Subject: Small electric utility vehicle for our grounds customers

Hello,

We supply golf courses, parks and works sites. Their crews need an open electric two-seater with a cargo box that tips, for private ground only. We expect to sell 2,000 a year.

It travels on our delivery trailers, lashed down, so it may be at most 2.9 m long, 1.45 m wide and 500 kg with batteries. It carries two people of 100 kg on a seat at least 950 mm wide, and they must not slide off sideways on a bank. The box takes 120 kg and 240 litres. It should tip at least 40 degrees, and one person should manage that by hand with the full load in it. Small trailers hang on a ball with a 19 mm shank, with 600 N on the ball.

Top speed should lie between 20 and 27 km/h. One charge must last a day of 25 km on turf, and the depots have 48 V chargers. Drivers hop off without thinking, so it must hold itself on a slope. Paths are narrow: it should turn within 7.5 m between kerbs. It needs 100 mm of ground clearance and will drop off 100 mm kerbs now and then. It lives outdoors, gets hosed down and meets fertiliser and winter salt. The driver needs a job card in view.

Wheels must swap with the fleet's: 18 x 8.50-8 tyres, four 1/2-20 studs on a 101.6 mm circle.

We are aiming at 6,000 euros ex works, batteries included. The builder is a mid-sized vehicle works. It has machining, forging and casting suppliers, welding, press and sheet work, tube and profile work, plastics and rubber moulders, gear cutting, heat treatment, upholstery, plating and painting, and the usual catalogue parts.

Please tell us plainly where you fall short.

Regards,
Purchasing, grounds equipment

The designer's answer:

**What the crews' day asks of it**

I design for about a tenth more than the brief: 2,200 N on the seat, 1,335 N in the box and 667 N on the hitch. Fully laden, the vehicle weighs about 760 kg. Salt and hosing rule out closed steel sections that rust from inside. The price rules out expensive energy storage and powered extras.

**Where 174 kg of battery goes**

1. *Lead batteries.* At 0.06 rolling resistance on turf, 760 kg needs about 450 N. Over 25 km that is 3.1 kWh, or 4.4 kWh at 70 % efficiency. Six 8 V, 170 Ah batteries in series hold 8.2 kWh. Lithium would save mass, but 500 kg can be met without it and the price aim cannot easily bear it.

2. *Under the seat.* Between the rear rails' top (420 mm up) and the box's underside (672) there are 252 mm. A battery with its terminals needs 297, so a pack under the box would lift the cargo by 45 mm or more and load the rear axle. Under the seat it stands on the floor, between the axles. The seat lifts off for service.

**A frame that survives salt**

3. *Aluminium rails.* Each rail is one 6063-T6 I-section, 70 x 50 x 5, and weighs 2.2 kg/m. A 70 x 50 x 3 steel tube weighs 5.4 kg/m and needs protection inside. Riders and batteries put about 1,950 N on each rail, 560 mm ahead of the rear axle. Over the 1,665 wheelbase that gives 1,950 x 0.56 x 1.105 / 1.665 = 725 Nm, or 41 MPa at rest; a kerb drop multiplies it. In a hard turn at full load the rear leaves' front hangers push the lower flanges sideways, and bare webs would see an estimated 90 MPa there. So 6 mm plates join the flanges on both sides of each web.

4. *The rails' path.* They rise 108 mm over the rear axle and close from 600 to 200 mm apart at the nose, which leaves room for the steered wheels.

5. *Body on the same metal.* Floor, sills, side panels and seat frame are aluminium too, so the floor is welded to the rails and the others build up from it. The seat's 15 mm plywood board spans 369 mm between two cross rails: 2,200 x 369 / 8 over 40,800 mm³ is 2.5 MPa. Bent 20 mm square tubes at the hips keep riders on.

**Springs that also locate the wheels**

6. *Rear.* Two 50 x 8 main leaves, each with a second leaf, carry and locate a bought transaxle. Coil springs would need separate links. Rubber stops meet the axle after 41 mm.

7. *Front.* A 60 mm beam axle at wheel height would reach 258 mm up, while the rails' underside is at 242, so they would clash. Instead, one transverse leaf carries both kingpins from below and a short arm holds each at the top. This is compact, but bump travel is only about 23 mm.

**Steering round a narrow path**

8. *Rack high up, at the column's foot.* At the column's 45 degrees a straight shaft would reach axle height only more than 100 mm ahead of the rails' front ends, so a rack down there would need a jointed one. Here the shaft is straight. A drag link runs to the right wheel and a tie rod to the left.

9. *Travel.* The rack moves 72 mm each way on steering arms of 121 mm, a mean lock of about 36 degrees. The 14-tooth, module 1.25 pinion moves it 55 mm a turn, so lock to lock takes 2.6 turns.

10. *Column.* A 40 mm tube with a 35 mm bore. A 300 N pull at the wheel, 702 mm above the collar, gives 211 Nm and 81 MPa.

**Going, stopping and staying put**

11. The motor turns at 3,400 rpm through 12.3 : 1 on 457 mm tyres: 23.8 km/h.

12. The pedal works two rear drums by cables through an equalizer. Hydraulics on four wheels would cost more.

13. A spring-applied brake on the motor holds whenever the controller does not feed it, so the driver has nothing to remember. A hand release allows towing.

**A box one person can empty**

14. *Size.* Inside it is about 952 x 1,232 x 233 mm, or 0.27 m³. The 3 mm floor spans 550 mm between its runners, and 1,335 N spread over it gives about 29 MPa.

15. *Tipping.* The box turns on two rear hinges to 45 degrees, helped by a 300 N gas spring whose lock tube then props it. With 120 kg aboard, the front edge needs about 450 N. A powered lift would cure that, but I leave it out for price. A hand-pumped ram must replace the gas spring; its force and lock are to be worked out, and it costs more.

16. *Closing.* A ramped keeper lets the box snap shut, and bevelled bolts do the same for the tailgate. Chains hold the open gate about 10 degrees below level.

**Making 2,000 a year**

- Extruded 6063: rails, sills, panels, box walls, tailgate. Each has one section all along and is sawn; the rails are also bent. One die serves the kick panel and both side panels; another serves the box's sides and front. Press tools for each wall would cost far more.
- Stock 6061 and 6063 tube, sawn: beams, posts, seat frame, runners.
- 5052 sheet and plate, laser-cut, and bent where needed: floor, tower, brackets. This needs no dedicated tools, but bends need a radius and holes must keep clear of them.
- S355 steel, zinc-plated: clevises, kingpins, spindles, links and pedal arms.
- Spring steel: the leaves, formed, then hardened and painted.
- C45: steering shaft and rack, toothed and hardened.
- Ductile iron: front hubs, cast and turned.
- Moulded PP: cowl, fenders, dash, back cap. They need draft and even walls. One fender tool serves both sides.
- Rims: two pressed 3 mm steel halves, welded airtight. A soft tyre's bead could slip off a plain seat, so a hump is rolled in after pressing, inboard of each seat. It stands 1 mm above the bead's inner edge.
- Bought: transaxle, batteries, controller and switches, dampers, gas spring, bearings, ball joints, tyres and fasteners.

**Putting it together**

1. Weld frame, floor, tower and seat frame.
2. Fit the front leaf, then kingpins, spindles, arms, dampers and hubs.
3. Build springs and dampers onto the transaxle and raise it into the frame.
4. Fit tie rod, drag link and steering gear.
5. Fit mat, pedals and cables, then controller and batteries.
6. Fit dash, column, steering wheel, cowl, bumper, fenders and wheels.
7. Fit backrest and seat.
8. Build the box with its tailgate, hinge it on and fit its latch.
9. Set toe and brakes, and drive it.

**Answering the brief**

| Target | Verdict |
|---|---|
| 2.9 x 1.45 m | met: 2,611 x 1,288 mm |
| 500 kg | met: planned at 420 kg; the pieces add up to about 440 |
| Lashing to the trailer | **missed** at the tail: four tabs with 14 mm holes, two at the tail and two under the nose, where straps would otherwise go over the wheels. Braking at 0.8 g puts 440 x 9.81 x 0.8 / 2 = 1,730 N on each of two tabs, and as much downward with straps at 45 degrees: 1,730 x 30 / 1,200 = 43 MPa in 12 mm plate, where 6 mm would see 173 beside the weld. At the tail, half that moment also bends a 50 mm strip of the rear beam's 4 mm wall: 1,730 x 15 / 133 = 195 MPa, too much beside a weld. An 8 mm plate as high as the beam must go between it and each tail tab, for 1,730 x 15 / 533 = 49 MPa; to be tested |
| Two riders, 950 mm seat | width met, 1,090 mm; strength by sums, to be tested |
| Held in sideways | hip restraints fitted; to be tested |
| 120 kg, 240 litres | volume met, 270 litres; strength to be tested |
| Tip 40 degrees | met: 45 |
| One person tips the full load | **missed**: 200 N at the front edge tips about 45 to 50 kg; the rest is unloaded first |
| 600 N on a 19 mm ball shank | 19.5 mm hole; 667 x 50 / 1,067 = 31 MPa at the plate's bend; to be tested |
| 20 to 27 km/h | met by calculation on firm ground: 23.8; fully laden on turf, the motor's rated 2.4 kW gives less than 20; the buyer must still say whether 20 is needed there, which would take a stronger motor |
| 25 km a charge, 48 V | 48 V met; range to be tested |
| Holds itself on a slope | automatic brake fitted; holding slope to be tested |
| Turn within 7.5 m | met by geometry: about 6.6 m, at an outer-wheel lock of 33 degrees |
| 100 mm clearance | met unladen: 128 mm under the rear U-bolts; the tyres' squash at full load must stay below 28 mm, to be measured |
| 100 mm kerbs | **missed**: the front leaf is estimated at 1,340 MPa against a yield of about 1,440; two thinner leaves must replace it, as stress falls with thickness at equal travel; sizes to be worked out, and the drop to be tested |
| Weather and salt | aluminium, plated steel, UV-stable plastics; the seat covers, leather in the model, must become vinyl; to be tested |
| Job card | met: plate and clip on the steering wheel |
| Fleet wheels | tyre size, studs and circle met as given; the centre bore, offset and nut seat of the fleet's rims must still be asked of the buyer, and the hubs and nuts matched to them |
| 6,000 euros | not costed; lead batteries, hand tipping, cable brakes, shared dies and stock sections serve it |

Weak spots, all still open:

- The kingpins have no sideways inclination, and the tyres' middle runs 140 mm outside them, so kerbs kick at the wheel: **missed**. A steering damper between rack and frame must take up the kick; its force, its mounts and room for 144 mm of stroke are to be worked out.
- Welding softens the rails at the rear leaves' front hangers. The stress there at full load, in a hard turn and off a kerb, must still be worked out, with the plates between the flanges and for the softened metal.
- Hard braking takes more than 150 N at the foot. The force at full load, and the pedal leverage it calls for, are yet to be worked out.

**What could still drop a wheel or a load**

Besides the vinyl seat covers, the model that follows lacks four changes: the thinner front leaves, the steering damper, the plates under the tail's lashing tabs and the hand-pumped ram. All hold up its release: the first three because someone could be hurt, the ram because crews must empty a full box. The open sums for the rails and the brake pedal hold it up too, as someone could be hurt there as well.

design.py (build123d, millimetres) builds the pieces and their assembly, and ends with product, the parts list, where each made piece names the folder of its shop programs. Its other words: bodies: what moves as one, the first standing still; joins: how the copies of a body hold; joints: a tree, each at 0 in the pose drawn; after: joints that move first; holds_by: the pair that keeps a setting, or hand, or load; stops: copies that meet at the end of a range; loops: pins that close a linkage; couples: gears, screws, belts and cables; followers: pushed along until they touch; rolls: how it runs on the floor; springs: their two ends; cables: drawn only; order: each copy with the way it comes from, and how far; show: about six seconds of the product at work; along: threaded on before the wire is fixed; slings: cloth or cord fast to two bodies; limbs: a latch, tab or flap that bends as part of its piece; carries: the load of its use; yearly: how many are made in a year; spec: the ratings, loads, sizes and flows of such a product. Part 1 of 4:

FILE: design.py
"""Two-seat electric utility vehicle with a tilting cargo box. x forward from the rear axle, y to the driver's left, z up."""
import math

from build123d import *


# Wheels: 8 x 7 rims on four 1/2-20 UNF studs, PCD 4 inch
AXLE_Z, WHEELBASE, REAR_Y, FRONT_Y, TYRE_W = 228.5, 1665, 505, 420, 216
BEAD_R, RIM_HALF, RIM_T, PILOT_D, STUD_PCD, STUD_D, STUD_PITCH, STUD_HOLE = 101.2, 89, 3, 66, 101.6, 12.7, 1.27, 13.5
BEAD_TAPER, WELL_R, WELL_STEP, VALVE_D = 5, 73, (36, 48), 11.5  # the bead seat of an 8 inch rim is 202.4 across on a 5 degree taper
HUMP = ((57, 0), (65, 2.2), (73, 0))  # from the rim's middle, and above the seat's line: it holds a soft tyre's bead

# Frame
FLOOR_Z, SHEET, PLATE, BODY_Y = 315, 3, 6, 600
RAIL_H, RAIL_W, RAIL_T, RAIL_Y, CROSS_X, BULKHEAD_X = 70, 50, 5, 300, 790, 400
NOSE_X, NOSE_Y, SWEEP_X, SWEEP = 1755, 100, 700, 13  # ahead of SWEEP_X the rails run together toward the nose
KICK, KICK_ANGLE, KICK_R, RAIL_END, DAMPER_BEAM_X, CENTRE_Y = 108, 25, 300, -305, -170, 305
RAIL_Z = FLOOR_Z - SHEET - RAIL_H / 2
RAIL_LOW, REAR_LOW, REAR_TOP = RAIL_Z - RAIL_H / 2, RAIL_Z + KICK - RAIL_H / 2, RAIL_Z + KICK + RAIL_H / 2
TOE_X, TOE_ANGLE, TOE_TOP, TOE_Y = 1300, 66, 598, 545
HOOP_Y, HOOP_DEPTH, HOOP_T, HOOP_FOOT, HOOP_KNEE, HOOP_TOP, HOOP_LEAN, HOOP_R, KNEE_R = 560, 35, 20, 295, 600, 795, 12, 60, 300
SILL_X, SILL_Z, SILL_L, SILL_H = 315, 255, 1020, 78

# Rear body and seat
TAIL_X, KICK_X, WAIST_Z, DECK_Z, POST, SIDE_RAIL_W, CROSS_RAIL_W = -410, 812, 555, 655, 30, 25, 40
ARCH_X, ARCH_TOP, ARCH_H, ARCH_ANGLE, FENDER_Y, FENDER_W, FENDER_LIP, FENDER_DRAFT, WALL = 0, 174, 230, 30, 640, 290, 45, 1, 4
SEAT_X, SEAT, BACK, CORNER, BOARD, SEAT_DRAFT = 578, (420, 1090, 110, 22), (226, 1020, 48, 18), 30, 15, 2  # cushions: across, along, high, edge radius
SUPPORT_X, SUPPORT_Y, SUPPORT_L, BACK_LEAN, BACK_UP = 355, 300, 430, 12, 372
HIP_X, HIP_T, HIP_R, HIP_RISE = 335, 20, 55, 5
BATTERY, BATTERY_X, PAIR_PITCH, ROD_GAP, LINER, HOLD_T = (264, 183, 277), 560, 380.5, 14, 4, 12  # BCI group GC8 at its largest, in three pairs

# Box
BOX_Z, BOX_H, BOX_Y, BOX_FRONT, BOX_LEAN, BOX_WEB, BOX_RAIL, BOX_RAIL_H, BOX_FLOOR, TILT = 672, 276, 620, 320, 10, 4, 24, 30, 715, 45
GATE_X, GATE_Z, GATE_H, GATE_IN, GATE_OUT, GATE_Y, GATE_DROP = -655, 692, 257, 15, 17, 594, 90
LATCH_UP, LATCH_AXIS, LATCH_SPAN, LATCH_TIP, LATCH_PIN, LATCH_PULL, LATCH_BUSH, BED_LATCH_Z, RAMP = 195, 16, 80, 15, 30, 14, 11, 625, 20
BOLT_BITE, BOLT_BEVEL, BOLT_EDGE = 6, 35, 3.5

# Suspension: leaves, shackles and arms pivot on rubber bushes, each clamped by its sleeve with an M10 flange bolt
GAP, EYE_W, EYE_D, HANGER_H, CLEVIS_H, EAR_W, BLOCK, BUSH_SEAT = 54, 50, 25, 38, 42, 36, 40, 24.97
LEAF_T, LEAF_R, LEAF_CURL, SECOND_LEAF, HANGER_X, SHACKLE_X, SHACKLE_L = 8, 120, 290, 195, 420, -365, 110
CASTER, KINGPIN_Y, KINGPIN_Z, BARREL, BARREL_H = 5, 280, 195, 40, 108
UPPER_IN, UPPER_H, UPPER_EAR, UPPER_BASE = 34, 18, 12, (-19, 16)  # the upper clevis: its pivot from the kingpin's shoulder, its ears' radius and its base's edges
ARM_L, ARM_T, ARM_SLOPE, DAMPER_AT, DAMPER_L, DAMPER_LEAN = 162, 12, 5, 58, 250, 22
CLAMP_X, CLAMP_Y, CLAMP_T, PAD_T, TUBE_D, FORK_R, PIVOT_HOLE, CLEVIS_HOLE, KINGPIN_HOLE = 35, 32, 8, 8, 60, 8, 10.3, 12.3, 20.5
REAR_DAMPER_X, REAR_DAMPER_Y, BUMP_H, BUMP_OFF = -75, 215, 50, 12
PAD_X, NOSE_TAB_Z, TAB_T, STIFFENER_W = 76, 207, 12, 20  # the leaf pad's legs, the lashing tabs, and the plates between a rail's flanges
REAR_DROOP, FRONT_DROOP, FRONT_BUMP = 1.5, 1.5, 6  # degrees from ride height to where a leaf is free, or meets its rubber
LEAF_GRIP, FRONT_TUBE, REAR_TUBE, DAMPER_OUT, FRONT_IN, REAR_IN = 65, 205, 160, 25, 15.9, 58
BEARINGS, HUB_END, HUB_SEAT = (85, 145), 168, 51.99  # 6205, measured from the kingpin

# Steering
COLUMN_Y, COLUMN_ANGLE, COLUMN_D, COLUMN_FOOT, COLUMN_TOP, WHEEL_UP, WHEEL_R, WHEEL_BOSS = 225, 45, 40, 42, 807, 854, 182, 35
PINION_X, PINION_Z, PINION_W, MODULE, TEETH, BACKLASH = 1565, 535, 22, 1.25, 14, 0.15
RACK_D, RACK_FLAT, RACK_GAPS, RACK_TRAVEL, RACK_WAY, RACK_TUBE, TUBE_SEAT, TUBE_BORE = 22, 7, 40, 72, 22.5, 170, 25, 34
HOUSING, HOUSING_TOP, HOUSING_FOOT, BRACKET_T, COLUMN_SEAT, COLUMN_SCREW, STAY_UP, COLLAR_T = 90, 25, -25, 10, 40.4, 56, 140, 12
PINION_SEATS, PINION_FLOOR, YOKE_L, YOKE_BORE, YOKE_SPRING = (15.97, 23.97), -13.1, 36, 20.5, 22.7
SPLINE, SPLINE_L, WHEEL_HUB = (0.7, 26), 23, 32  # module and teeth; the wheel's steel hub
SPOKES, SPOKE_RIBS = (20, 160, 270), (-18, -6, 6, 18)  # angles; ribs from a spoke's middle line
CARD_SCREWS, COLLAR_BOLTS, PINCH_Y = [(-18, 60), (18, 60)], [(-40, 5), (40, 5)], 32
TIE_Z, DRAG_Z, STEER_R, STEER_T, STEER_HEAD, ACKERMANN, BALL_H, BALL_STUD = 331, 498, 120, 25, 16, 15, 22, 30

# Pedals
PEDAL_X, PEDAL_Z, SWINGS, PEDAL_T, PEDAL_BASE, PEDAL_SPRING, PAD_SLOPE, BRAKE_Y, THROTTLE_Y = 1150, 215, (18, 13), 8, 45, 50, 60, 275, 105
PEDAL_GAP, PEDAL_SEAT, CHEEK_T, CHEEK_X, STOP_T, ARM_EDGES, BEAM_Y = 50, 11.97, 8, (-45, 105), 12, (-41, 78), (-205, 315)
SWITCH_Z, SWITCH_STROKE, SENSOR_STROKE, CABLE_Z, CABLE_Y, EQUALIZER, EQUALIZER_SWING = 44, 10, 22, 78, 15, 12, 15
BRAKE_PAD, THROTTLE_PAD = (110, 170, (95, -20, 270)), (180, 80, (103, 0, 218))  # long, wide, and the middle from the pivot

# Bought parts
MOTOR_AT, MOTOR_POSTS, DRUM_Y, BRAKE_LEVER, SHEATH_X = (135, 0, 110), (110, 160, 210, 225), 400, (45, 378, -55), 125  # from the axle's middle
HEX = {6: (10, 4, 7), 8: (13, 5.3, 9.2), 10: (16, 6.4, 11.4), 12: (18, 7.5, 14.4), 16: (24, 10, 19.6)}  # across flats, head, lock nut

SIDES = (-1, 1)  # right, left
X, Y, Z = Vector(1, 0, 0), Vector(0, 1, 0), Vector(0, 0, 1)
CUT, KEEP = Mode.SUBTRACT, Mode.INTERSECT
SIDE_VIEW, END_VIEW, TOP_VIEW = Plane.XZ, Plane.YZ, Plane.XY


def sin(a): return math.sin(math.radians(a))
def cos(a): return math.cos(math.radians(a))
def tan(a): return math.tan(math.radians(a))


def at(origin, z=Z, x=None):
    return Plane(origin=origin, x_dir=x, z_dir=z).location


def spot(place, x=0, y=0, z=0):
    return (place * Pos(x, y, z)).position


def way(place, x=0, y=0, z=1):
    return spot(place, x, y, z) - place.position


def outline(corners):
    """A face through corners (u, v), rounded where they are (u, v, radius)."""
    points, runs = [Vector(*c[:2]) for c in corners], []
    for k, (p, c) in enumerate(zip(points, corners)):
        a, b = (points[k - 1] - p).normalized(), (points[(k + 1) % len(points)] - p).normalized()
        half, r = a.get_angle(b) / 2, c[2] if len(c) > 2 else 0
        runs.append([p + a * (r / tan(half)), p + (a + b).normalized() * (r / sin(half) - r), p + b * (r / tan(half))] if r else [p])
    edges = []
    for run, after in zip(runs, runs[1:] + runs[:1]):
        edges += [Edge.make_three_point_arc(*run)] if len(run) > 1 else []
        edges += [Edge.make_line(run[-1], after[0])] if (run[-1] - after[0]).length > 1e-4 else []
    return Face(Wire(edges))


def rect(u0, v0, u1, v1, r=0):
    return [(u0, v0, r), (u1, v0, r), (u1, v1, r), (u0, v1, r)]


def both(half):
    """Corners with their mirror image across u = 0."""
    return [*half, *((-c[0], *c[1:]) for c in reversed(half) if c[0])]


def strip(line, t, r):
    """The edge view of sheet t thick about a middle line, with bends of inside radius r."""
    points, left, right = [Vector(*p) for p in line], [], []
    heads = [(q - p).normalized() for p, q in zip(points, points[1:])]
    for p, a, b in zip(points, heads[:1] + heads, heads + heads[-1:]):
        off, turn = Z.cross(a + b) * (t / 2 / (1 + a.dot(b))), a.cross(b).Z
        for side, q, inner in ((left, p + off, turn > 0), (right, p - off, turn < 0)):
            side.append((q.X, q.Y, 0 if abs(turn) < 1e-6 else r if inner else r + t))
    return right + left[::-1]


def grooves(first, count, pitch):
    """Corners of the flutes on a profile's face u = 0, from the top down."""
    return [(u, first + k * pitch + v) for k in reversed(range(count)) for u, v in ((0, 2.5), (1.2, 1), (1.2, -1), (0, -2.5))]


def prism(view, corners, start, end, mode=Mode.ADD, taper=0):
    """Extrudes a sketch along the axis square to its view, between two coordinates."""
    axis, face = Vector(*map(abs, view.z_dir)), corners if isinstance(corners, Face) else outline(corners)
    extrude(Pos(axis * start) * (view.location * face), amount=end - start, dir=axis, taper=taper, mode=mode)


def turned(profile, place=Location(), mode=Mode.ADD):
    revolve(place * Plane.XZ.location * outline(profile), Axis(place.position, way(place)), mode=mode)


def rod(d, points, axis, length, mode=Mode.ADD):
    add([Solid.make_cylinder(d / 2, length, Plane(p, z_dir=axis)) for p in points], mode=mode)


def drill(d, points, axis, depth):
    rod(d, points, axis, depth, CUT)


def tube(w, h, wall):
    return Face(outline(rect(-w / 2, -h / 2, w / 2, h / 2, wall + 0.5)).outer_wire(), [outline(rect(wall - w / 2, wall - h / 2, w / 2 - wall, h / 2 - wall, 0.5)).outer_wire()])


def ring(d, bore=0):
    return Face(Wire.make_circle(d / 2), [Wire.make_circle(bore / 2)] if bore else [])


def angle(leg, wall):
    return [(0, 0), (leg, 0), (leg, wall), (wall, wall), (wall, leg), (0, leg)]


def hexagon(flats):
    return [(flats / 2 / cos(30) * cos(a), flats / 2 / cos(30) * sin(a)) for a in range(0, 360, 60)]


def stations(moves):
    """Where stock stands before each move of the bender, and after the last. It starts along x and bends toward y."""
    here = [Location()]
    for word, a, *r in moves:
        here.append(here[-1] * (Pos(a, 0, 0) if word == "FEED" else Rot(a, 0, 0) if word == "TURN" else Pos(0, r[0]) * Rot(0, 0, a) * Pos(0, -r[0])))
    return here


def bent(section, moves, start=Location()):
    twist = 0
    for here, (word, a, *r) in zip((start * q for q in stations(moves)), moves):
        face = here * Rot(-twist, 0, 0) * END_VIEW.location * section
        if word == "FEED":
            extrude(face, amount=a, dir=way(here, 1, 0, 0))
        elif word == "BEND":
            revolve(face, Axis(spot(here, 0, r[0]), way(here)), a)
        else:
            twist += a


def sawn(section, length):
    with BuildPart() as p:
        prism(END_VIEW, section, 0, length)
    return p.part


def leaf_half(reach, slope, flat):
    """From the middle of a leaf to an eye: the straight's length and the eye's rise."""
    length = (reach - flat + EYE_R * sin(slope)) / cos(slope)
    return length - LEAF_R * tan(abs(slope) / 2), length * sin(slope) + EYE_R * cos(slope)


def leaf_seat(*ends):
    return sum(flat - LEAF_R * tan(abs(slope) / 2) for _, slope, flat in ends)


def leaf_moves(back, front):
    """An eye, a straight, the flat seat, a straight and an eye; each end is (reach, slope, flat). An eye is rolled in two blows."""
    flip, curl = [("TURN", 180)] if front[1] < 0 else [], 2 * [("BEND", LEAF_CURL / 2, EYE_R)]
    return [*curl, ("FEED", leaf_half(*back)[0]), *flip, ("BEND", abs(back[1]), LEAF_R), ("FEED", leaf_seat(back, front)),
            ("BEND", abs(front[1]), LEAF_R), *flip, ("FEED", leaf_half(*front)[0]), *curl]


def toe(z, ahead=0):
    """x of the toe board's face at a height."""
    return TOE_X + (z - FLOOR_Z) / tan(TOE_ANGLE) + ahead / sin(TOE_ANGLE)


def front_z(x, z):
    """The height in the leaning front end at which a face x ahead of the axle meets the level z."""
    return AXLE_Z + (z - AXLE_Z - x * sin(CASTER)) / cos(CASTER)


def ahead_of(place, face, x=0, y=0, z=0, along=(0, 0, 1)):
    """How far it is from a point of a place, along one of its axes, to the plane z = 0 of face."""
    return (face.position - spot(place, x, y, z)).dot(way(face)) / way(place, *along).dot(way(face))


def flank(module, teeth, backlash, r):
    """A point at radius r on the side of an involute gap that opens toward -y."""
    pitch_r = module * teeth / 2
    press = math.acos(min(pitch_r * cos(20) / r, 1))
    half = (math.pi * module / 2 + backlash) / 2 / pitch_r + math.tan(press) - press - tan(20) + math.radians(20)
    return r * math.sin(half), -r * math.cos(half)


def bead_seat(z, inside=0):
    """Radius of the rim's bead seat."""
    return BEAD_R - (RIM_HALF - z) * tan(BEAD_TAPER) - inside


def arch(z, out=0):
    """How far the fender's legs stand from its middle at a height."""
    return ARCH_TOP + (WAIST_Z - z) * tan(ARCH_ANGLE) + out / cos(ARCH_ANGLE)


# Places worked out from the sizes
EYE_R = (EYE_D + LEAF_T) / 2
REAR_ENDS, FRONT_ENDS = ((-SHACKLE_X, 8, 80), (HANGER_X, 4, 80)), 2 * ((KINGPIN_Y, -9, 60),)
SECOND_MOVES = [("FEED", SECOND_LEAF), ("BEND", REAR_ENDS[0][1], LEAF_R + LEAF_T), ("FEED", leaf_seat(*REAR_ENDS)), ("BEND", REAR_ENDS[1][1], LEAF_R + LEAF_T), ("FEED", SECOND_LEAF)]
SECOND_START = SIDE_VIEW.location * Pos(-leaf_seat(REAR_ENDS[0]), 0) * stations(SECOND_MOVES)[2].inverse()
FRONT = Pos(WHEELBASE, 0, AXLE_Z) * Rot(0, -CASTER, 0) * Pos(0, 0, -AXLE_Z)  # the front suspension leans back about the wheels' axis
AHEAD, UP, TOWER_X = way(FRONT, 1, 0, 0), way(FRONT), (GAP + PLATE) / 2
REAR_LEAF_Z = RAIL_LOW - HANGER_H - leaf_half(*REAR_ENDS[1])[1]
FRONT_LEAF_Z = KINGPIN_Z - CLEVIS_H - leaf_half(*FRONT_ENDS[0])[1]
SHACKLE_Z = REAR_LEAF_Z + leaf_half(*REAR_ENDS[0])[1]
SHACKLE_LEAN = math.degrees(math.acos((REAR_LOW - BLOCK / 2 - SHACKLE_Z) / SHACKLE_L))
SEAT_PLATE_Z = REAR_LEAF_Z - 1.5 * LEAF_T
KINGPIN_L = BARREL_H + 6.6
BARREL_Z, ARM_Z = KINGPIN_Z + 3, KINGPIN_Z + KINGPIN_L + UPPER_H
POST_LEAN = math.degrees(math.atan2(RAIL_END - RAIL_W / 2 - TAIL_X - CROSS_RAIL_W / 2, WAIST_Z - REAR_TOP))
HOOP_KNEE_X = toe(HOOP_KNEE, -HOOP_DEPTH / 2)
UPPER_LEG = (HOOP_TOP - HOOP_KNEE) / cos(HOOP_LEAN)
HOOP = at((HOOP_KNEE_X, 0, HOOP_KNEE), (cos(HOOP_LEAN), 0, -sin(HOOP_LEAN)), Y) * Pos(0, UPPER_LEG - HOOP_T / 2)  # under the hoop's top bar
DASH_DRAFT, DASH_H, DASH_Y, POCKET_DEPTH, HOOP_SCREW_Y = 4, 146, 545, 100, 400
DASH = HOOP * Pos(0, -WALL, -12) * Rot(-DASH_DRAFT, 0, 0)
GAUGE, KEY, DIRECTION, ROCKER_SWING, COLUMN_SLOT = (112, -55), (22, -38), (22, -90), 12, -104
DASH_RAIL = HOOP * Pos(0, -DASH_H - WALL - 20)
DASH_RAIL *= Pos(0, 0, ahead_of(DASH_RAIL, at((toe(FLOOR_Z, -3), 0, FLOOR_Z), (sin(TOE_ANGLE), 0, -cos(TOE_ANGLE))), 0, -17, HOOP_DEPTH / 2 - 3))  # its corner lies on the toe board
STEERING = at((PINION_X, COLUMN_Y, PINION_Z), (-cos(COLUMN_ANGLE), 0, sin(COLUMN_ANGLE)), -Y)
RACK_DROP, RACK_PITCH = MODULE * TEETH / 2 + RACK_FLAT - MODULE, math.pi * MODULE
RACK_ENDS, RACK_REACH = (-TUBE_SEAT - RACK_TRAVEL, TUBE_SEAT + RACK_TUBE + RACK_TRAVEL), RACK_GAPS * RACK_PITCH / 2
WHEEL_TURN = round(RACK_TRAVEL * 360 / (RACK_PITCH * TEETH), 1)
HOUSING_SCREWS = [(s * 33, z) for z in (44, 14) for s in SIDES]
GATE = Pos(GATE_X, 0, GATE_Z) * Rot(0, -BOX_LEAN, 0)
BOX_REAR = GATE_X - GATE_OUT / cos(BOX_LEAN) + (GATE_Z - BOX_Z) * tan(BOX_LEAN)
BOX_END = Pos(BOX_FRONT, 0, BOX_Z) * Rot(0, -BOX_LEAN, 0)
BOX_FLOOR_X = (GATE_X + GATE_IN / cos(BOX_LEAN) - (BOX_FLOOR - SHEET - GATE_Z) * tan(BOX_LEAN), BOX_FRONT - BOX_WEB / cos(BOX_LEAN) - (BOX_FLOOR - BOX_Z) * tan(BOX_LEAN))
RUNNER_X, BRACE_X, STRUT_X, KEEPER_X = (-590, 260), -580, 200, 277
CHAIN_X, CHAIN_Z, CHAIN_UP, LUG, CHAIN_SAG = -567, 933, 242, 14, [(-542, 830), (-590, 750), (-638, 797)]
HINGE = Vector(TAIL_X - BLOCK / 2, 0, BOX_Z - HANGER_H)
SUPPORT = Pos(SUPPORT_X, 0, DECK_Z) * Rot(0, -BACK_LEAN, 0)
BACKREST = SUPPORT * at((10 + SHEET, 0, BACK_UP), X, Z)
BACK_SCREWS, BOARD_PILOT, BOARD_INSET = (-80, 30), 3.4, 1.6
CLEAT_X, CLEAT_Y, CLEAT_SCREWS = (-174, 193), BODY_Y - SIDE_RAIL_W - 2, (-450, 0, 450)  # the cleats drop in between the four rails
SKIRT_SCREWS, NOSE_SCREWS, BUMPER_SCREWS = [(y, 567) for y in (-500, 0, 500)], [(y, 572) for y in (-140, 140)], [(y, 290) for y in (-130, 130)]
FENDER_SCREWS = [(x, 0, FENDER_W - FENDER_Y + BODY_Y - SIDE_RAIL_W / 2) for x in (-110, 110)]
POWER_X = 735
POWER_UNITS = {"Controller": (120, 220, 110), "Contactor": (-200, 70, 70), "Fuse block": (-372, 70, 30), "Fuse holder": (-497, 90, 30), "Buzzer": (400, 40, 30)}  # y, length, height
TERMINALS = {"Controller": {"B+": -98, "B-": -76, "key": -54, "forward": -42, "reverse": -30, "pot": -18, "wiper": -6, "pedal": 6, "coil": 18, "brake": 30, "charging": 42, "M1": 76, "M2": 98},
             "Contactor": {"in": -25, "coil+": -8, "coil-": 8, "out": 25}, "Fuse block": {"10 A in": -25, "10 A": -8, "30 A": 8, "30 A in": 25}, "Fuse holder": {"in": -25, "out": 25}, "Buzzer": {"+": -8, "-": 8}}
ROD_Y = (-PAIR_PITCH, 0, PAIR_PITCH)
PACK_Y = PAIR_PITCH + ROD_GAP / 2 + BATTERY[1]
GROMMET_Y, FLOOR_NOTCH_X, CLIP_LOOP = -70, 1250, (0, 22, 14.5)
CLIPS = [at((x, y, FLOOR_Z - SHEET), -Z, X) for x, y in ((POWER_X + 40, GROMMET_Y + CLIP_LOOP[1]), (BULKHEAD_X + 12, 80))]

CHARGER, CHARGER_SCREW = at((KICK_X, 400, 444), X, Y), 24
KICK_FEED = (KICK - 2 * KICK_R * (1 - cos(KICK_ANGLE))) / sin(KICK_ANGLE)
SWEEP_L, SWEEP_BEND = (RAIL_Y - NOSE_Y) / sin(SWEEP), KICK_R * tan(SWEEP / 2)
RAIL_MOVES = {s: [("FEED", NOSE_X - SWEEP_X - SWEEP_L * cos(SWEEP) - SWEEP_BEND), ("TURN", 90 * s), ("BEND", SWEEP, KICK_R), ("FEED", SWEEP_L - 2 * SWEEP_BEND), ("TURN", 180), ("BEND", SWEEP, KICK_R),
                  ("FEED", SWEEP_X - SWEEP_BEND - BULKHEAD_X + 5), ("TURN", 90 * s), ("BEND", KICK_ANGLE, KICK_R), ("FEED", KICK_FEED), ("TURN", 180), ("BEND", KICK_ANGLE, KICK_R),
                  ("FEED", BULKHEAD_X - 5 - 2 * KICK_R * sin(KICK_ANGLE) - KICK_FEED * cos(KICK_ANGLE) - RAIL_END)] for s in SIDES}
KNEE = 90 - HOOP_LEAN - TOE_ANGLE
HOOP_LEG = [("FEED", (HOOP_KNEE - HOOP_FOOT) / sin(TOE_ANGLE) - KNEE_R * tan(KNEE / 2)), ("BEND", KNEE, KNEE_R), ("FEED", UPPER_LEG - KNEE_R * tan(KNEE / 2) - HOOP_R)]

HOOP_MOVES = [*HOOP_LEG, ("TURN", -90), ("BEND", 90, HOOP_R), ("FEED", 2 * (HOOP_Y - HOOP_R)), ("BEND", 90, HOOP_R), ("TURN", 90), *HOOP_LEG[::-1]]
HOOP_START = at((toe(HOOP_FOOT, -HOOP_DEPTH / 2), -HOOP_Y, HOOP_FOOT), -Y, (cos(TOE_ANGLE), 0, sin(TOE_ANGLE)))
HIP_MOVES = [("FEED", 248), ("BEND", 90, HIP_R), ("FEED", 40), ("BEND", 90 - HIP_RISE, HIP_R), ("FEED", 262)]
U_LEG = AXLE_Z - SEAT_PLATE_Z + CLAMP_T + 16
U_BOLT_MOVES = [("FEED", U_LEG), ("BEND", 180, CLAMP_X), ("FEED", U_LEG)]
LATCH_MOVES = [("FEED", 112), ("BEND", 90, 12), ("FEED", 45)]
LATCH_SPRING = (LATCH_PIN + 3.1, LATCH_TIP + LATCH_SPAN - SHEET - 1.5)  # its ends, from the bolt's tip
I_BEAM = both([(RAIL_H / 2 - u, s * v, r) for s in SIDES for u, v, r in ((RAIL_T, RAIL_T / 2, 3), (RAIL_T, RAIL_W / 2, 1), (0, RAIL_W / 2, 1))[::-s]])
STUDS = [(STUD_PCD / 2 * cos(a), STUD_PCD / 2 * sin(a)) for a in (45, 135, 225, 315)]
CLAMP_HOLES = [(a * CLAMP_X, b * CLAMP_Y) for a in SIDES for b in SIDES]
HUB_FACE = FRONT_Y - RIM_T - KINGPIN_Y
RIM_STEP = [Vector(0, WELL_R, WELL_STEP[0]), Vector(0, bead_seat(WELL_STEP[1], RIM_T / 2), WELL_STEP[1])]
VALVE = at(sum(RIM_STEP, Vector()) / 2, X.cross(RIM_STEP[1] - RIM_STEP[0]), X)

# Turned profiles (radius, z)
KINGPIN = [(0, -2 * PLATE), (14, -2 * PLATE), (14, -PLATE), (9.97, -PLATE), (9.97, KINGPIN_L - 0.5), (9.5, KINGPIN_L), (6, KINGPIN_L), (6, KINGPIN_L + 20), (5, KINGPIN_L + 21), (0, KINGPIN_L + 21)]
STUB = [(0, BARREL / 2), (16, BARREL / 2), (16, BEARINGS[0]), (12.5, BEARINGS[0]), (12.5, BEARINGS[1] + 14), (8, BEARINGS[1] + 14), (8, 188.5), (6.5, 190), (0, 190)]
HUB = [(HUB_SEAT / 2, BEARINGS[0]), (PILOT_D / 2, BEARINGS[0]), (PILOT_D / 2, HUB_FACE - 10), (62, HUB_FACE - 10), (62, HUB_FACE), (PILOT_D / 2, HUB_FACE), (PILOT_D / 2, HUB_END), (HUB_SEAT / 2, HUB_END),
       (HUB_SEAT / 2, HUB_END - 3), (26.8, HUB_END - 3), (26.8, HUB_END - 6), (HUB_SEAT / 2, HUB_END - 6), (HUB_SEAT / 2, BEARINGS[1]), (23, BEARINGS[1]), (23, BEARINGS[0] + 15), (HUB_SEAT / 2, BEARINGS[0] + 15)]
SHAFT = [(0, -44), (4.2, -44), (5, -43.2), (5, HOUSING_FOOT - 2.8), (5.98, HOUSING_FOOT - 2.8), (5.98, -PINION_W / 2), (9.95, -PINION_W / 2), (9.95, PINION_W / 2), (7, PINION_W / 2), (7, 24), (9.97, 24), (9.97, 50), (10, 50),
         *((r, WHEEL_UP + z) for r, z in ((10, -WHEEL_BOSS), (8, -WHEEL_BOSS), (8, -2 - SPLINE_L), (9.8, -2 - SPLINE_L), (9.8, -2), (8, -2), (8, 22.5), (7, 23.5), (0, 23.5)))]
STEERING_HUB = [(0, -WHEEL_BOSS), *((WHEEL_HUB / 2 - u, z) for u, z in ((0, -WHEEL_BOSS), (0, -20), (2, -20), (2, -14), (0, -14), (0, 0))), (0, 0)]
TUBE = [(13.5, 0), (TUBE_BORE / 2 + 0.03, 0), (TUBE_BORE / 2 + 0.03, HOUSING / 2 - TUBE_SEAT + 2), (17.5, HOUSING / 2 - TUBE_SEAT + 2), (17.5, RACK_TUBE), (13.99, RACK_TUBE), (13.99, RACK_TUBE - 30), (13.5, RACK_TUBE - 30)]
COLUMN = [(17.5, COLUMN_FOOT), (COLUMN_D / 2, COLUMN_FOOT), (COLUMN_D / 2, COLUMN_TOP), (17.75, COLUMN_TOP), (17.75, COLUMN_TOP - 27), (17.5, COLUMN_TOP - 27)]
COLUMN_BUSH = [(10.1, -25), (17.25, -25), (17.8, -23), (17.8, 0), (20, 0), (20, 11.5), (10.1, 11.5)]

# Places of the moving parts
UPRIGHTS = [FRONT * Pos(0, s * KINGPIN_Y) for s in SIDES]
ARMS = [FRONT * at((0, s * (KINGPIN_Y - UPPER_IN), ARM_Z), (0, s * sin(ARM_SLOPE), cos(ARM_SLOPE)), (0, -s * cos(ARM_SLOPE), sin(ARM_SLOPE))) for s in SIDES]
SPINDLES = [at((WHEELBASE, s * KINGPIN_Y, AXLE_Z), s * Y, X) for s in SIDES]
WHEELS = [at((x, s * y, AXLE_Z), s * Y, X) for x, y in ((0, REAR_Y), (WHEELBASE, FRONT_Y)) for s in SIDES]
SHACKLES = [Pos(SHACKLE_X, s * RAIL_Y, SHACKLE_Z) * Rot(0, SHACKLE_LEAN, 0) for s in SIDES]
FENDERS = [at((ARCH_X, s * (FENDER_Y - FENDER_W), WAIST_Z), s * Y, -s * X) * Rot(-FENDER_DRAFT, 0, 0) for s in SIDES]
REAR_DAMPER_RUN = DAMPER_BEAM_X + RAIL_W / 2 + HANGER_H - REAR_DAMPER_X
DAMPER_FEET = [spot(a, DAMPER_AT, 0, ARM_T / 2 + CLEVIS_H) for a in ARMS] + [Vector(REAR_DAMPER_X, s * REAR_DAMPER_Y, SEAT_PLATE_Z + CLEVIS_H) for s in SIDES]
DAMPER_TOPS = [p + q for p, q in zip(DAMPER_FEET, [way(FRONT, 0, -s * sin(DAMPER_LEAN), cos(DAMPER_LEAN)) * DAMPER_L for s in SIDES] + 2 * [Vector(REAR_DAMPER_RUN, 0, math.sqrt(DAMPER_L ** 2 - REAR_DAMPER_RUN ** 2))])]
STRUT_ENDS = [Vector(DAMPER_BEAM_X, RAIL_Y, REAR_TOP + RAIL_H + HANGER_H), Vector(STRUT_X, RAIL_Y, HINGE.Z)]
STRUT_L = (STRUT_ENDS[1] - STRUT_ENDS[0]).length
STRUT_STROKE = (spot(Pos(HINGE) * Rot(0, -TILT, 0), *(STRUT_ENDS[1] - HINGE)) - STRUT_ENDS[0]).length - STRUT_L
STRUT = at(STRUT_ENDS[1], STRUT_ENDS[0] - STRUT_ENDS[1], Y)  # rod down
PEDALS = [Pos(PEDAL_X, y, PEDAL_Z) for y in (BRAKE_Y, THROTTLE_Y)]
STOP_FOOT, CHEEK_TOP = RAIL_LOW - PEDAL_Z, FLOOR_Z - SHEET - PEDAL_Z
STOPS = [*(q * Pos(CHEEK_X[0], 0) for q in PEDALS), PEDALS[1] * Pos(CHEEK_X[1], 0, STOP_FOOT + CHEEK_TOP) * Rot(0, 180, 0)]  # behind each pedal, and ahead of the throttle
BARRELS = [q * at((-STOP_T, y, z), -X, Y) for q, y, z in ((STOPS[0], -CABLE_Y, CABLE_Z), (STOPS[0], CABLE_Y, CABLE_Z), (STOPS[1], 0, SWITCH_Z), (STOPS[2], 0, SWITCH_Z))]  # two cable adjusters, pedal switch, sensor
BALANCE = PEDALS[0] * Pos(0, 0, CABLE_Z)
CABLE_ENDS = [BALANCE * at((-EQUALIZER / 2, s * CABLE_Y, 0), X) for s in SIDES]
PAD_FACES = [at(middle, (-sin(PAD_SLOPE), 0, cos(PAD_SLOPE)), (cos(PAD_SLOPE), 0, sin(PAD_SLOPE))) for _, _, middle in (BRAKE_PAD, THROTTLE_PAD)]
PIVOTS = [*(at((HANGER_X, s * RAIL_Y, RAIL_LOW - HANGER_H), s * Y) for s in SIDES),  # 1, 2: rear leaves in front
          *(at(spot(p, z=z), s * Y) for z in (0, SHACKLE_L) for p, s in zip(SHACKLES, SIDES)),  # 3 to 6: shackles
          *(at(spot(p, z=KINGPIN_Z - CLEVIS_H), AHEAD) for p in UPRIGHTS), *(at(a.position, AHEAD) for a in ARMS),  # 7 to 10: kingpins
          *(at(spot(a, ARM_L), -AHEAD) for a in ARMS),  # 11, 12: arms in the tower
          *(at(HINGE + Y * s * RAIL_Y, s * Y) for s in SIDES),  # 13, 14: box hinges
          *(at(p, d) for p, d in zip(DAMPER_FEET + DAMPER_TOPS, (-AHEAD, -AHEAD, Y, -Y, AHEAD, AHEAD, Y, -Y))),  # 15 to 22: dampers
          *(at(p, Y) for p in STRUT_ENDS),  # 23, 24: gas spring
          *(at(p.position, d) for p, d in zip(PEDALS, (Y, -Y)))]  # 25, 26: pedals
AXLE_ARM = Vector(HANGER_X, AXLE_Z - PIVOTS[0].position.Z)
REAR_BUMP = math.degrees(math.asin((REAR_LOW - BUMP_H - TUBE_D / 2 - PIVOTS[0].position.Z) / AXLE_ARM.length) - math.asin(AXLE_ARM.Y / AXLE_ARM.length))
DAMPERS = [at(a, b - a, d) for a, b, d in zip(DAMPER_FEET, DAMPER_TOPS, (AHEAD, AHEAD, Y, Y))]
TIE_BALLS = [spot(q, -STEER_R, -s * ACKERMANN, TIE_Z + BALL_H) for q, s in zip(UPRIGHTS, SIDES)]
DRAG_BALLS = [spot(STEERING, RACK_ENDS[1] + BALL_H, -RACK_DROP), spot(UPRIGHTS[0], -STEER_R, ACKERMANN, DRAG_Z + BALL_H)]  # level with each other at full bump
LINKS = [at(a, b - a, X - (b - a).normalized() * (b - a).normalized().X) for a, b in (TIE_BALLS, DRAG_BALLS)]
LINK_L = [(b - a).length for a, b in (TIE_BALLS, DRAG_BALLS)]
DRAG_WAY = way(LINKS[1])
SOCKETS = [at(TIE_BALLS[0], -UP, Y), at(DRAG_BALLS[1], DRAG_WAY * DRAG_WAY.dot(UP) - UP, -DRAG_WAY), at(TIE_BALLS[1], -UP, -Y)]
BALL_STUDS = [SOCKETS[0], at(DRAG_BALLS[1], -UP), SOCKETS[2]]
GATE_LATCH_Y = BOX_Y - BOX_RAIL + BOLT_BITE  # the bolt's tip
LATCHES = [GATE * at((GATE_IN - SHEET - LATCH_AXIS, s * GATE_LATCH_Y, LATCH_UP), -X, -s * Y) for s in SIDES] + [at((KEEPER_X + 8, BODY_Y + LATCH_AXIS, BED_LATCH_Z), Y, -X)]
BOLTS = [q * Rot(a, 0, 0) for q, a in zip(LATCHES, (0, 180, 180))]  # each handle hangs down
GRIPS = [q * stations(LATCH_MOVES)[-1] * at((0, 0, 0), X) for q in BOLTS]
LATCH_EARS = [q * at((x, 0, 0), d) for q in LATCHES for x, d in ((LATCH_TIP + SHEET, X), (LATCH_TIP + LATCH_SPAN - SHEET, -X))]
CHAIN_ENDS = [q for s in SIDES for q in (at((CHAIN_X, s * (BOX_Y - BOX_RAIL - LUG), CHAIN_Z), -s * Y, X), GATE * at((GATE_IN + LUG, s * (GATE_Y - LUG), CHAIN_UP), -s * Y, X))]  # on the lugs' faces


# Frame
def make_rail(side):
    """In one piece from the nose to the tail: out to the floor's width, and up over the rear axle."""
    with BuildPart() as p:
        bent(outline(I_BEAM), RAIL_MOVES[side])
        drill(6.6, [(NOSE_X, REAR_LOW - RAIL_Z, side * (RAIL_Y + BUMP_OFF - NOSE_Y))], Y, RAIL_T)
    return p.part


def make_centre_beam(): return sawn(tube(RAIL_W, RAIL_H, 4), 2 * CENTRE_Y)
def make_rear_beam(): return sawn(tube(RAIL_W, RAIL_H, 4), 2 * RAIL_Y + RAIL_W)
def make_pedal_beam(): return sawn(tube(RAIL_W, RAIL_H, 4), BEAM_Y[1] - BEAM_Y[0])
def make_seat_rail(): return sawn(tube(60, 40, 5), 2 * (BODY_Y - SIDE_RAIL_W))
def make_kick_rail(): return sawn(tube(CROSS_RAIL_W, DECK_Z - WAIST_Z, 2.5), 2 * (BODY_Y - POST))
def make_front_post(): return sawn(tube(POST, POST, 2.5), DECK_Z - FLOOR_Z)
def make_rear_post(): return sawn(tube(POST, POST, 2.5), DECK_Z - WAIST_Z)
def make_dash_rail(): return sawn(tube(HOOP_DEPTH, 40, 2.5), 2 * HOOP_Y - HOOP_T)
def make_restraint_stay(): return sawn(tube(HIP_T, HIP_T, 2), BODY_Y - SIDE_RAIL_W / 2 + HIP_T / 2 - SUPPORT_Y - 25)


def make_bed_post():
    length = (WAIST_Z - REAR_TOP) / cos(POST_LEAN)
    with BuildPart() as p:
        prism(TOP_VIEW, tube(35, 50, 3), -20, length + 20)
        prism(SIDE_VIEW, [(x, z - x * tan(POST_LEAN)) for x, z, _ in rect(-30, 0, 30, length)], -30, 30, KEEP)
    return p.part


def make_tail_rail():
    with BuildPart() as p:
        add(make_kick_rail())
        drill(3.9, [(BODY_Y - POST + y, CROSS_RAIL_W / 2, z - (DECK_Z + WAIST_Z) / 2) for y, z in SKIRT_SCREWS], -Y, 6)
    return p.part


def make_side_rail():
    with BuildPart() as p:
        prism(END_VIEW, tube(SIDE_RAIL_W, DECK_Z - WAIST_Z, 2.5), TAIL_X + POST, KICK_X - POST)
        drill(3.9, [(ARCH_X + x, 0, (WAIST_Z - DECK_Z) / 2) for x, _, _ in FENDER_SCREWS], Z, 6)
    return p.part


def make_floor():
    mid, hoop_in = FLOOR_Z - SHEET / 2, HOOP_Y - HOOP_T / 2
    with BuildPart() as p:
        prism(SIDE_VIEW, strip([(BULKHEAD_X - SHEET / 2, DECK_Z - 40), (BULKHEAD_X - SHEET / 2, mid), (toe(mid, SHEET / 2), mid), (toe(TOE_TOP, SHEET / 2), TOE_TOP)], SHEET, 4), -BODY_Y, BODY_Y)
        edge = [(BODY_Y - POST, 380), (BODY_Y - POST, BULKHEAD_X + 12), (BODY_Y, BULKHEAD_X + 12), (BODY_Y, FLOOR_NOTCH_X), (hoop_in, FLOOR_NOTCH_X), (hoop_in, TOE_X - 12), (TOE_Y, TOE_X - 12), (TOE_Y, 1500)]
        prism(TOP_VIEW, [(x, y) for y, x in both(edge)], 300, DECK_Z, KEEP)
        for y in (BRAKE_Y, THROTTLE_Y):
            prism(TOP_VIEW, pedal_slot(y), 300, 320, CUT)
        drill(9, [(BATTERY_X, y, FLOOR_Z) for y in ROD_Y], -Z, SHEET)
        drill(12, [(BATTERY_X + s * 110, y, FLOOR_Z) for y in ROD_Y for s in SIDES], -Z, SHEET)  # drains between the batteries
        drill(3.9, [q.position + Z * SHEET for q in (*power_screws(), *CLIPS)], -Z, 12)
        drill(40, [(POWER_X, GROMMET_Y, FLOOR_Z)], -Z, SHEET)
    return p.part


def pedal_slot(y):
    return rect(PEDAL_X + CHEEK_X[0] - 1, y - 6, PEDAL_X + 122, y + 6, 3)


def power_screws():
    return [Pos(POWER_X, y + s * (length / 2 + 10), FLOOR_Z + 4) for y, length, _ in POWER_UNITS.values() for s in SIDES]


def make_floor_mat():
    with BuildPart() as p:
        edge = [(BODY_Y - 2, KICK_X + 2, 5), (BODY_Y - 2, FLOOR_NOTCH_X - 2, 5), (TOE_Y, FLOOR_NOTCH_X - 2, 5), (TOE_Y, TOE_X - 4, 5)]
        prism(TOP_VIEW, [(x, y, r) for y, x, r in both(edge)], 0, 3)
        for y in (BRAKE_Y, THROTTLE_Y):
            prism(TOP_VIEW, pedal_slot(y), 0, 3, CUT)
    return p.part

def make_sill():
    ledge, mitre = FLOOR_Z - SHEET - SILL_Z, SILL_H * tan(ARCH_ANGLE)
    with BuildPart() as p:
        prism(END_VIEW, [(0, 0), (15, 0), (15, ledge - 3), (45, ledge - 3), (45, ledge), (15, ledge), (15, SILL_H), (0, SILL_H, 2), *grooves(10, 6, 11)], 0, SILL_L)
        prism(END_VIEW, rect(3.5, 3, 12, SILL_H - 3, 1), 0, SILL_L, CUT)
        prism(SIDE_VIEW, [(mitre, 0), (SILL_L - mitre, 0), (SILL_L, SILL_H), (0, SILL_H)], -5, 50, KEEP)
    return p.part


def make_sill_bumper(): return sawn(rect(-20, 0, 20, 20, 5), 84)

def panel_section():
    high = WAIST_Z - FLOOR_Z
    return [(0, 0), (12, 0), (12, 3), (4, 3, 1), (4, high - 3, 1), (12, high - 3), (12, high), (0, high), *grooves(28, 12, 13.5)]


def make_kick_panel():
    with BuildPart() as p:
        prism(END_VIEW, panel_section(), POST - BODY_Y, BODY_Y - POST)
        for d, y in ((25, 0), (3.9, -CHARGER_SCREW), (3.9, CHARGER_SCREW)):  # for the charging socket
            drill(d, [(CHARGER.position.Y + y, 0, CHARGER.position.Z - FLOOR_Z)], Y, 4)
    return p.part


def make_side_panel(side):
    with BuildPart() as p:
        prism(END_VIEW, [(-side * u, *c) for u, *c in panel_section()], 0, KICK_X - POST)
        prism(SIDE_VIEW, [(ARCH_X + arch(FLOOR_Z, 4), 0), (KICK_X, 0), (KICK_X, WAIST_Z - FLOOR_Z), (ARCH_X + arch(WAIST_Z, 4), WAIST_Z - FLOOR_Z)], -20, 20, KEEP)
    return p.part


def make_rub_strip():
    with BuildPart() as p:
        prism(END_VIEW, rect(-2, -50, 2, 0, 1), 0, KICK_X - POST)
        prism(SIDE_VIEW, [(ARCH_X + arch(WAIST_Z - 50, 4), -50), (KICK_X, -50), (KICK_X, 0), (ARCH_X + arch(WAIST_Z, 4), 0)], -5, 5, KEEP)
    return p.part


def make_tail_skirt():
    with BuildPart() as p:
        prism(TOP_VIEW, strip([(-150, -BODY_Y - 1), (TAIL_X - 1, -BODY_Y - 1), (TAIL_X - 1, BODY_Y + 1), (-150, BODY_Y + 1)], 2, 3), 500, 577)
        prism(SIDE_VIEW, [(TAIL_X - 5, 500), (ARCH_X - arch(500, 4), 500), (ARCH_X - arch(559, 4), 559), (TAIL_X - 5, 559)], -BODY_Y - 5, BODY_Y + 5, KEEP)
        prism(END_VIEW, rect(POST - BODY_Y, 550, BODY_Y - POST, 577, 4), TAIL_X - 2, TAIL_X)
        drill(5.5, [(TAIL_X, y, z) for y, z in SKIRT_SCREWS], -X, 2)
    return p.part


def make_hoop():
    with BuildPart() as p:
        bent(tube(HOOP_DEPTH, HOOP_T, 2.5), HOOP_MOVES)
        top = HOOP_START.inverse() * HOOP
        drill(3.9, [spot(top, s * HOOP_SCREW_Y, 0, 3) for s in SIDES], way(top, 0, 1, 0), 6)
    return p.part


def make_hip_restraint():
    with BuildPart() as p:
        bent(tube(HIP_T, HIP_T, 3), HIP_MOVES)
    return p.part


def make_back_support():
    with BuildPart() as p:
        prism(TOP_VIEW, rect(-10, -25, 10, 25, 3), -10, SUPPORT_L)
        prism(SIDE_VIEW, [(-20, 20 * tan(BACK_LEAN)), (20, -20 * tan(BACK_LEAN)), (20, SUPPORT_L), (-20, SUPPORT_L)], -30, 30, KEEP)
        drill(5.5, [(-10, 0, BACK_UP + z) for z in BACK_SCREWS], X, 20)
    return p.part


def fork(height):
    """A U of plate on z = 0 whose ears carry a pivot along y."""
    prism(END_VIEW, strip([(s * (GAP + PLATE) / 2, z) for s, z in ((-1, height + EAR_W), (-1, PLATE / 2), (1, PLATE / 2), (1, height + EAR_W))], PLATE, FORK_R), -EAR_W / 2, EAR_W / 2)
    prism(SIDE_VIEW, both([(EAR_W / 2, -1), (EAR_W / 2, height + EAR_W / 2, EAR_W / 2)]), -GAP, GAP, KEEP)
    drill(PIVOT_HOLE, [(0, -GAP, height)], Y, 2 * GAP)


def make_hanger():
    with BuildPart() as p:
        fork(HANGER_H)
    return p.part


def make_pivot_block():
    with BuildPart() as p:
        prism(SIDE_VIEW, rect(-BLOCK / 2, -BLOCK / 2, BLOCK / 2, BLOCK / 2), -EYE_W / 2, EYE_W / 2)
        drill(BUSH_SEAT, [(0, -EYE_W / 2, 0)], Y, EYE_W)
    return p.part


def make_hitch():
    with BuildPart() as p:
        prism(SIDE_VIEW, strip([(-4, 60), (-4, -45), (-85, -45)], 8, 12), -50, 50)
        drill(19.5, [(-54, 0, -30)], -Z, 30)  # for a hitch ball's 3/4 inch shank
    return p.part


def make_tie_tab():
    with BuildPart() as p:
        prism(TOP_VIEW, [(0, -25), (0, 25), (-54, 25, 5), (-54, -25, 5)], 0, TAB_T)
        drill(14, [(-30, 0, 0)], Z, TAB_T)
    return p.part


def make_rail_stiffener():
    """Joins a rail's flanges beside the web, above a rear leaf's hanger."""
    return sawn(rect(-STIFFENER_W / 2, RAIL_T - RAIL_H / 2, STIFFENER_W / 2, RAIL_H / 2 - RAIL_T, 4), PLATE)


def make_tower(side):
    """The plate behind the arms (-1) or ahead of them; its wing on the left carries the steering gear."""
    half = [(120, front_z(side * TOWER_X - PLATE / 2, FLOOR_Z - SHEET)), (120, 400, 20), (210, 455, 15), (210, 520, 15), (125, 636, 20)]
    with BuildPart() as p:
        prism(END_VIEW, both(half), -PLATE / 2, PLATE / 2)
        prism(END_VIEW, rect(150, 520, 272, 576, 5), -PLATE / 2, PLATE / 2)
        prism(END_VIEW, both([(35, 400, 20), (75, 560, 20)]), -PLATE, PLATE, CUT)
        drill(PIVOT_HOLE, [spot(FRONT.inverse() * PIVOTS[k]) - X * PLATE for k in (10, 11, 18, 19)], X, 2 * PLATE)
    return p.part


def make_tower_web():
    with BuildPart() as p:
        prism(SIDE_VIEW, rect(-GAP / 2, 0, GAP / 2, 56), -PLATE / 2, PLATE / 2)
    return p.part


def make_leaf_pad():
    """A channel under the two rails, with the front leaf clamped under it."""
    leg, mid = PAD_X, FRONT_LEAF_Z + (LEAF_T + PAD_T) / 2
    rear, front = [(x, front_z(x + PAD_T / 2, RAIL_LOW)) for x in (-leg, leg)]
    with BuildPart() as p:
        prism(SIDE_VIEW, strip([rear, (-leg, mid), (leg, mid), front], PAD_T, 12), -NOSE_Y - RAIL_W / 2, NOSE_Y + RAIL_W / 2)
        drill(11, [(x, y, mid - PAD_T) for x, y in CLAMP_HOLES], Z, 2 * PAD_T)
        drill(8.5, [(0, 0, mid - PAD_T)], Z, 2 * PAD_T)
    return p.part


def make_nose_panel():
    with BuildPart() as p:
        prism(TOP_VIEW, strip([(-35, -170), (SHEET / 2, -170), (SHEET / 2, 170), (-35, 170)], SHEET, 4), RAIL_LOW - 5, 590)
        drill(3.9, [(0, y, z) for y, z in NOSE_SCREWS + BUMPER_SCREWS], X, SHEET)
    return p.part


def make_bumper():
    with BuildPart() as p:
        prism(END_VIEW, both([(40, 0), (40, 40, 6), (28, 40, 2), (28, 8, 3)]), -190, 190)
        drill(5.5, [(y, 0, 0) for y, _ in BUMPER_SCREWS], Z, 8)
    return p.part


def make_gear_bracket():
    """Runs beside the column, from the tower up to the column's stay."""
    foot = ahead_of(STEERING, FRONT * at((-GAP / 2 - PLATE, 0, 0), X), y=HOUSING_TOP + BRACKET_T)
    with BuildPart() as p:
        prism(SIDE_VIEW, [(-HOUSING / 2, foot), (75, foot), (55, STAY_UP), (-HOUSING / 2, STAY_UP)], HOUSING_TOP, HOUSING_TOP + BRACKET_T)
        drill(9, [(x, HOUSING_TOP, z) for x, z in HOUSING_SCREWS], Y, BRACKET_T)
    return p.part


def make_column_stay():
    """Stands on the dash rail; the column passes it freely and is held by the collar."""
    foot = ahead_of(STEERING, DASH_RAIL * Pos(0, 0, HOOP_DEPTH / 2), z=STAY_UP + PLATE, along=(0, 1, 0))
    with BuildPart() as p:
        prism(TOP_VIEW, rect(-55, foot, 55, HOUSING_TOP + BRACKET_T), 0, PLATE)
        drill(COLUMN_D + 4, [(0, 0, 0)], Z, PLATE)
        drill(9, COLLAR_BOLTS, Z, PLATE)
    return p.part


def make_column_collar():
    """Slit, and pinched on the column; its wide bolt holes let it find the column's line first."""
    with BuildPart() as p:
        rod(COLUMN_D + 18, [(0, 0, 0)], Z, COLLAR_T)
        prism(TOP_VIEW, rect(-54, -9, 54, 19, 8), 0, COLLAR_T)
        prism(TOP_VIEW, rect(-14, 0, 14, PINCH_Y + 8, 2), 0, COLLAR_T)
        drill(COLUMN_D + 0.2, [(0, 0, 0)], Z, COLLAR_T)
        prism(TOP_VIEW, rect(-2, 0, 2, 50), 0, COLLAR_T, CUT)
        drill(11, COLLAR_BOLTS, Z, COLLAR_T)
        drill(6.6, [(-14, PINCH_Y, COLLAR_T / 2)], X, 28)
    return p.part


def make_pedal_box():
    """A cheek with a foot that carries the spring and stops the pedal."""
    side, low = (PEDAL_GAP + CHEEK_T) / 2, -PEDAL_BASE - CHEEK_T / 2
    with BuildPart() as p:
        prism(END_VIEW, strip([(side, CHEEK_TOP), (side, low), (-PEDAL_GAP / 2, low)], CHEEK_T, 14), *CHEEK_X)
        drill(PIVOT_HOLE, [(0, 0, 0)], Y, PEDAL_GAP)
        prism(SIDE_VIEW, rect(-8, CABLE_Z - 8, 8, CABLE_Z + 8, 2), 0, PEDAL_GAP, CUT)  # lets the equalizer in
        drill(3.9, [(50, 0, -PEDAL_BASE)], -Z, CHEEK_T)
    return p.part


def make_pedal_cheek():
    with BuildPart() as p:
        prism(SIDE_VIEW, rect(CHEEK_X[0], -PEDAL_BASE - CHEEK_T, CHEEK_X[1], CHEEK_TOP), -PEDAL_GAP / 2 - CHEEK_T, -PEDAL_GAP / 2)
        drill(PIVOT_HOLE, [(0, 0, 0)], -Y, PEDAL_GAP)
    return p.part


def make_pedal_stop(z, *holes):
    with BuildPart() as p:
        prism(END_VIEW, rect(-PEDAL_GAP / 2 - CHEEK_T, STOP_FOOT, PEDAL_GAP / 2 + CHEEK_T, CHEEK_TOP), -STOP_T, 0)
        drill(12, [(0, y, z) for y in holes], -X, STOP_T)  # M12 x 1
    return p.part


# Mouldings
def fender_body(inset=0):
    """The solid arch, narrowing outward along z; its top is y = 0."""
    def section(draft):
        d, low = inset + draft, -ARCH_H + draft - 2 * inset
        return outline(both([(arch(WAIST_Z + low, -d), low), (arch(WAIST_Z - d, -d), -d, 14 - inset)]))
    with BuildPart() as p:
        loft([Pos(0, 0, z) * section(z * tan(FENDER_DRAFT)) for z in (-inset, FENDER_W - inset)], ruled=True)
        fillet(p.faces().sort_by(Axis.Z)[-1].edges().filter_by(lambda e: e.center().Y > 10 - ARCH_H), 6 - inset)
    return p.part


def make_fender():
    with BuildPart() as p:
        add(fender_body())
        add(fender_body(WALL), mode=CUT)
        prism(TOP_VIEW, both([(arch(WAIST_Z - ARCH_H, -FENDER_LIP + 10), -ARCH_H), (arch(WAIST_Z - FENDER_LIP - 5, -FENDER_LIP + 10), -FENDER_LIP - 5, 15)]), FENDER_W - 2 * WALL, FENDER_W + 1, CUT)
        for hole in fender_screws():
            drill(5.5, [spot(hole, z=1)], way(hole, z=-1), WALL + 2)
    return p.part


def fender_screws():
    return [Rot(FENDER_DRAFT, 0, 0) * at((x, -WALL, z), -Y) for x, _, z in FENDER_SCREWS]


def hood(x):
    """Height of the line that runs on from under the hoop's top bar."""
    return HOOP.position.Z - (x - HOOP.position.X) * tan(HOOP_LEAN)


def cowl_shell(side, plan, edge, inset):
    with BuildPart() as p:
        prism(SIDE_VIEW, Face(outline(side).outer_wire().offset_2d(-inset, Kind.INTERSECTION)) if inset else side, -700, 700)
        corners = [(x, y, *r) for y, x, *r in both(plan)]
        prism(TOP_VIEW, Face(outline(corners).outer_wire().offset_2d(-inset, Kind.INTERSECTION)) if inset else corners, 200, 900, KEEP)
        fillet(p.edges().filter_by(lambda e: abs(e.center().Y) > 100 and e.center().Z > 300 and e.center().X > 1300), edge - inset)
    return p.part
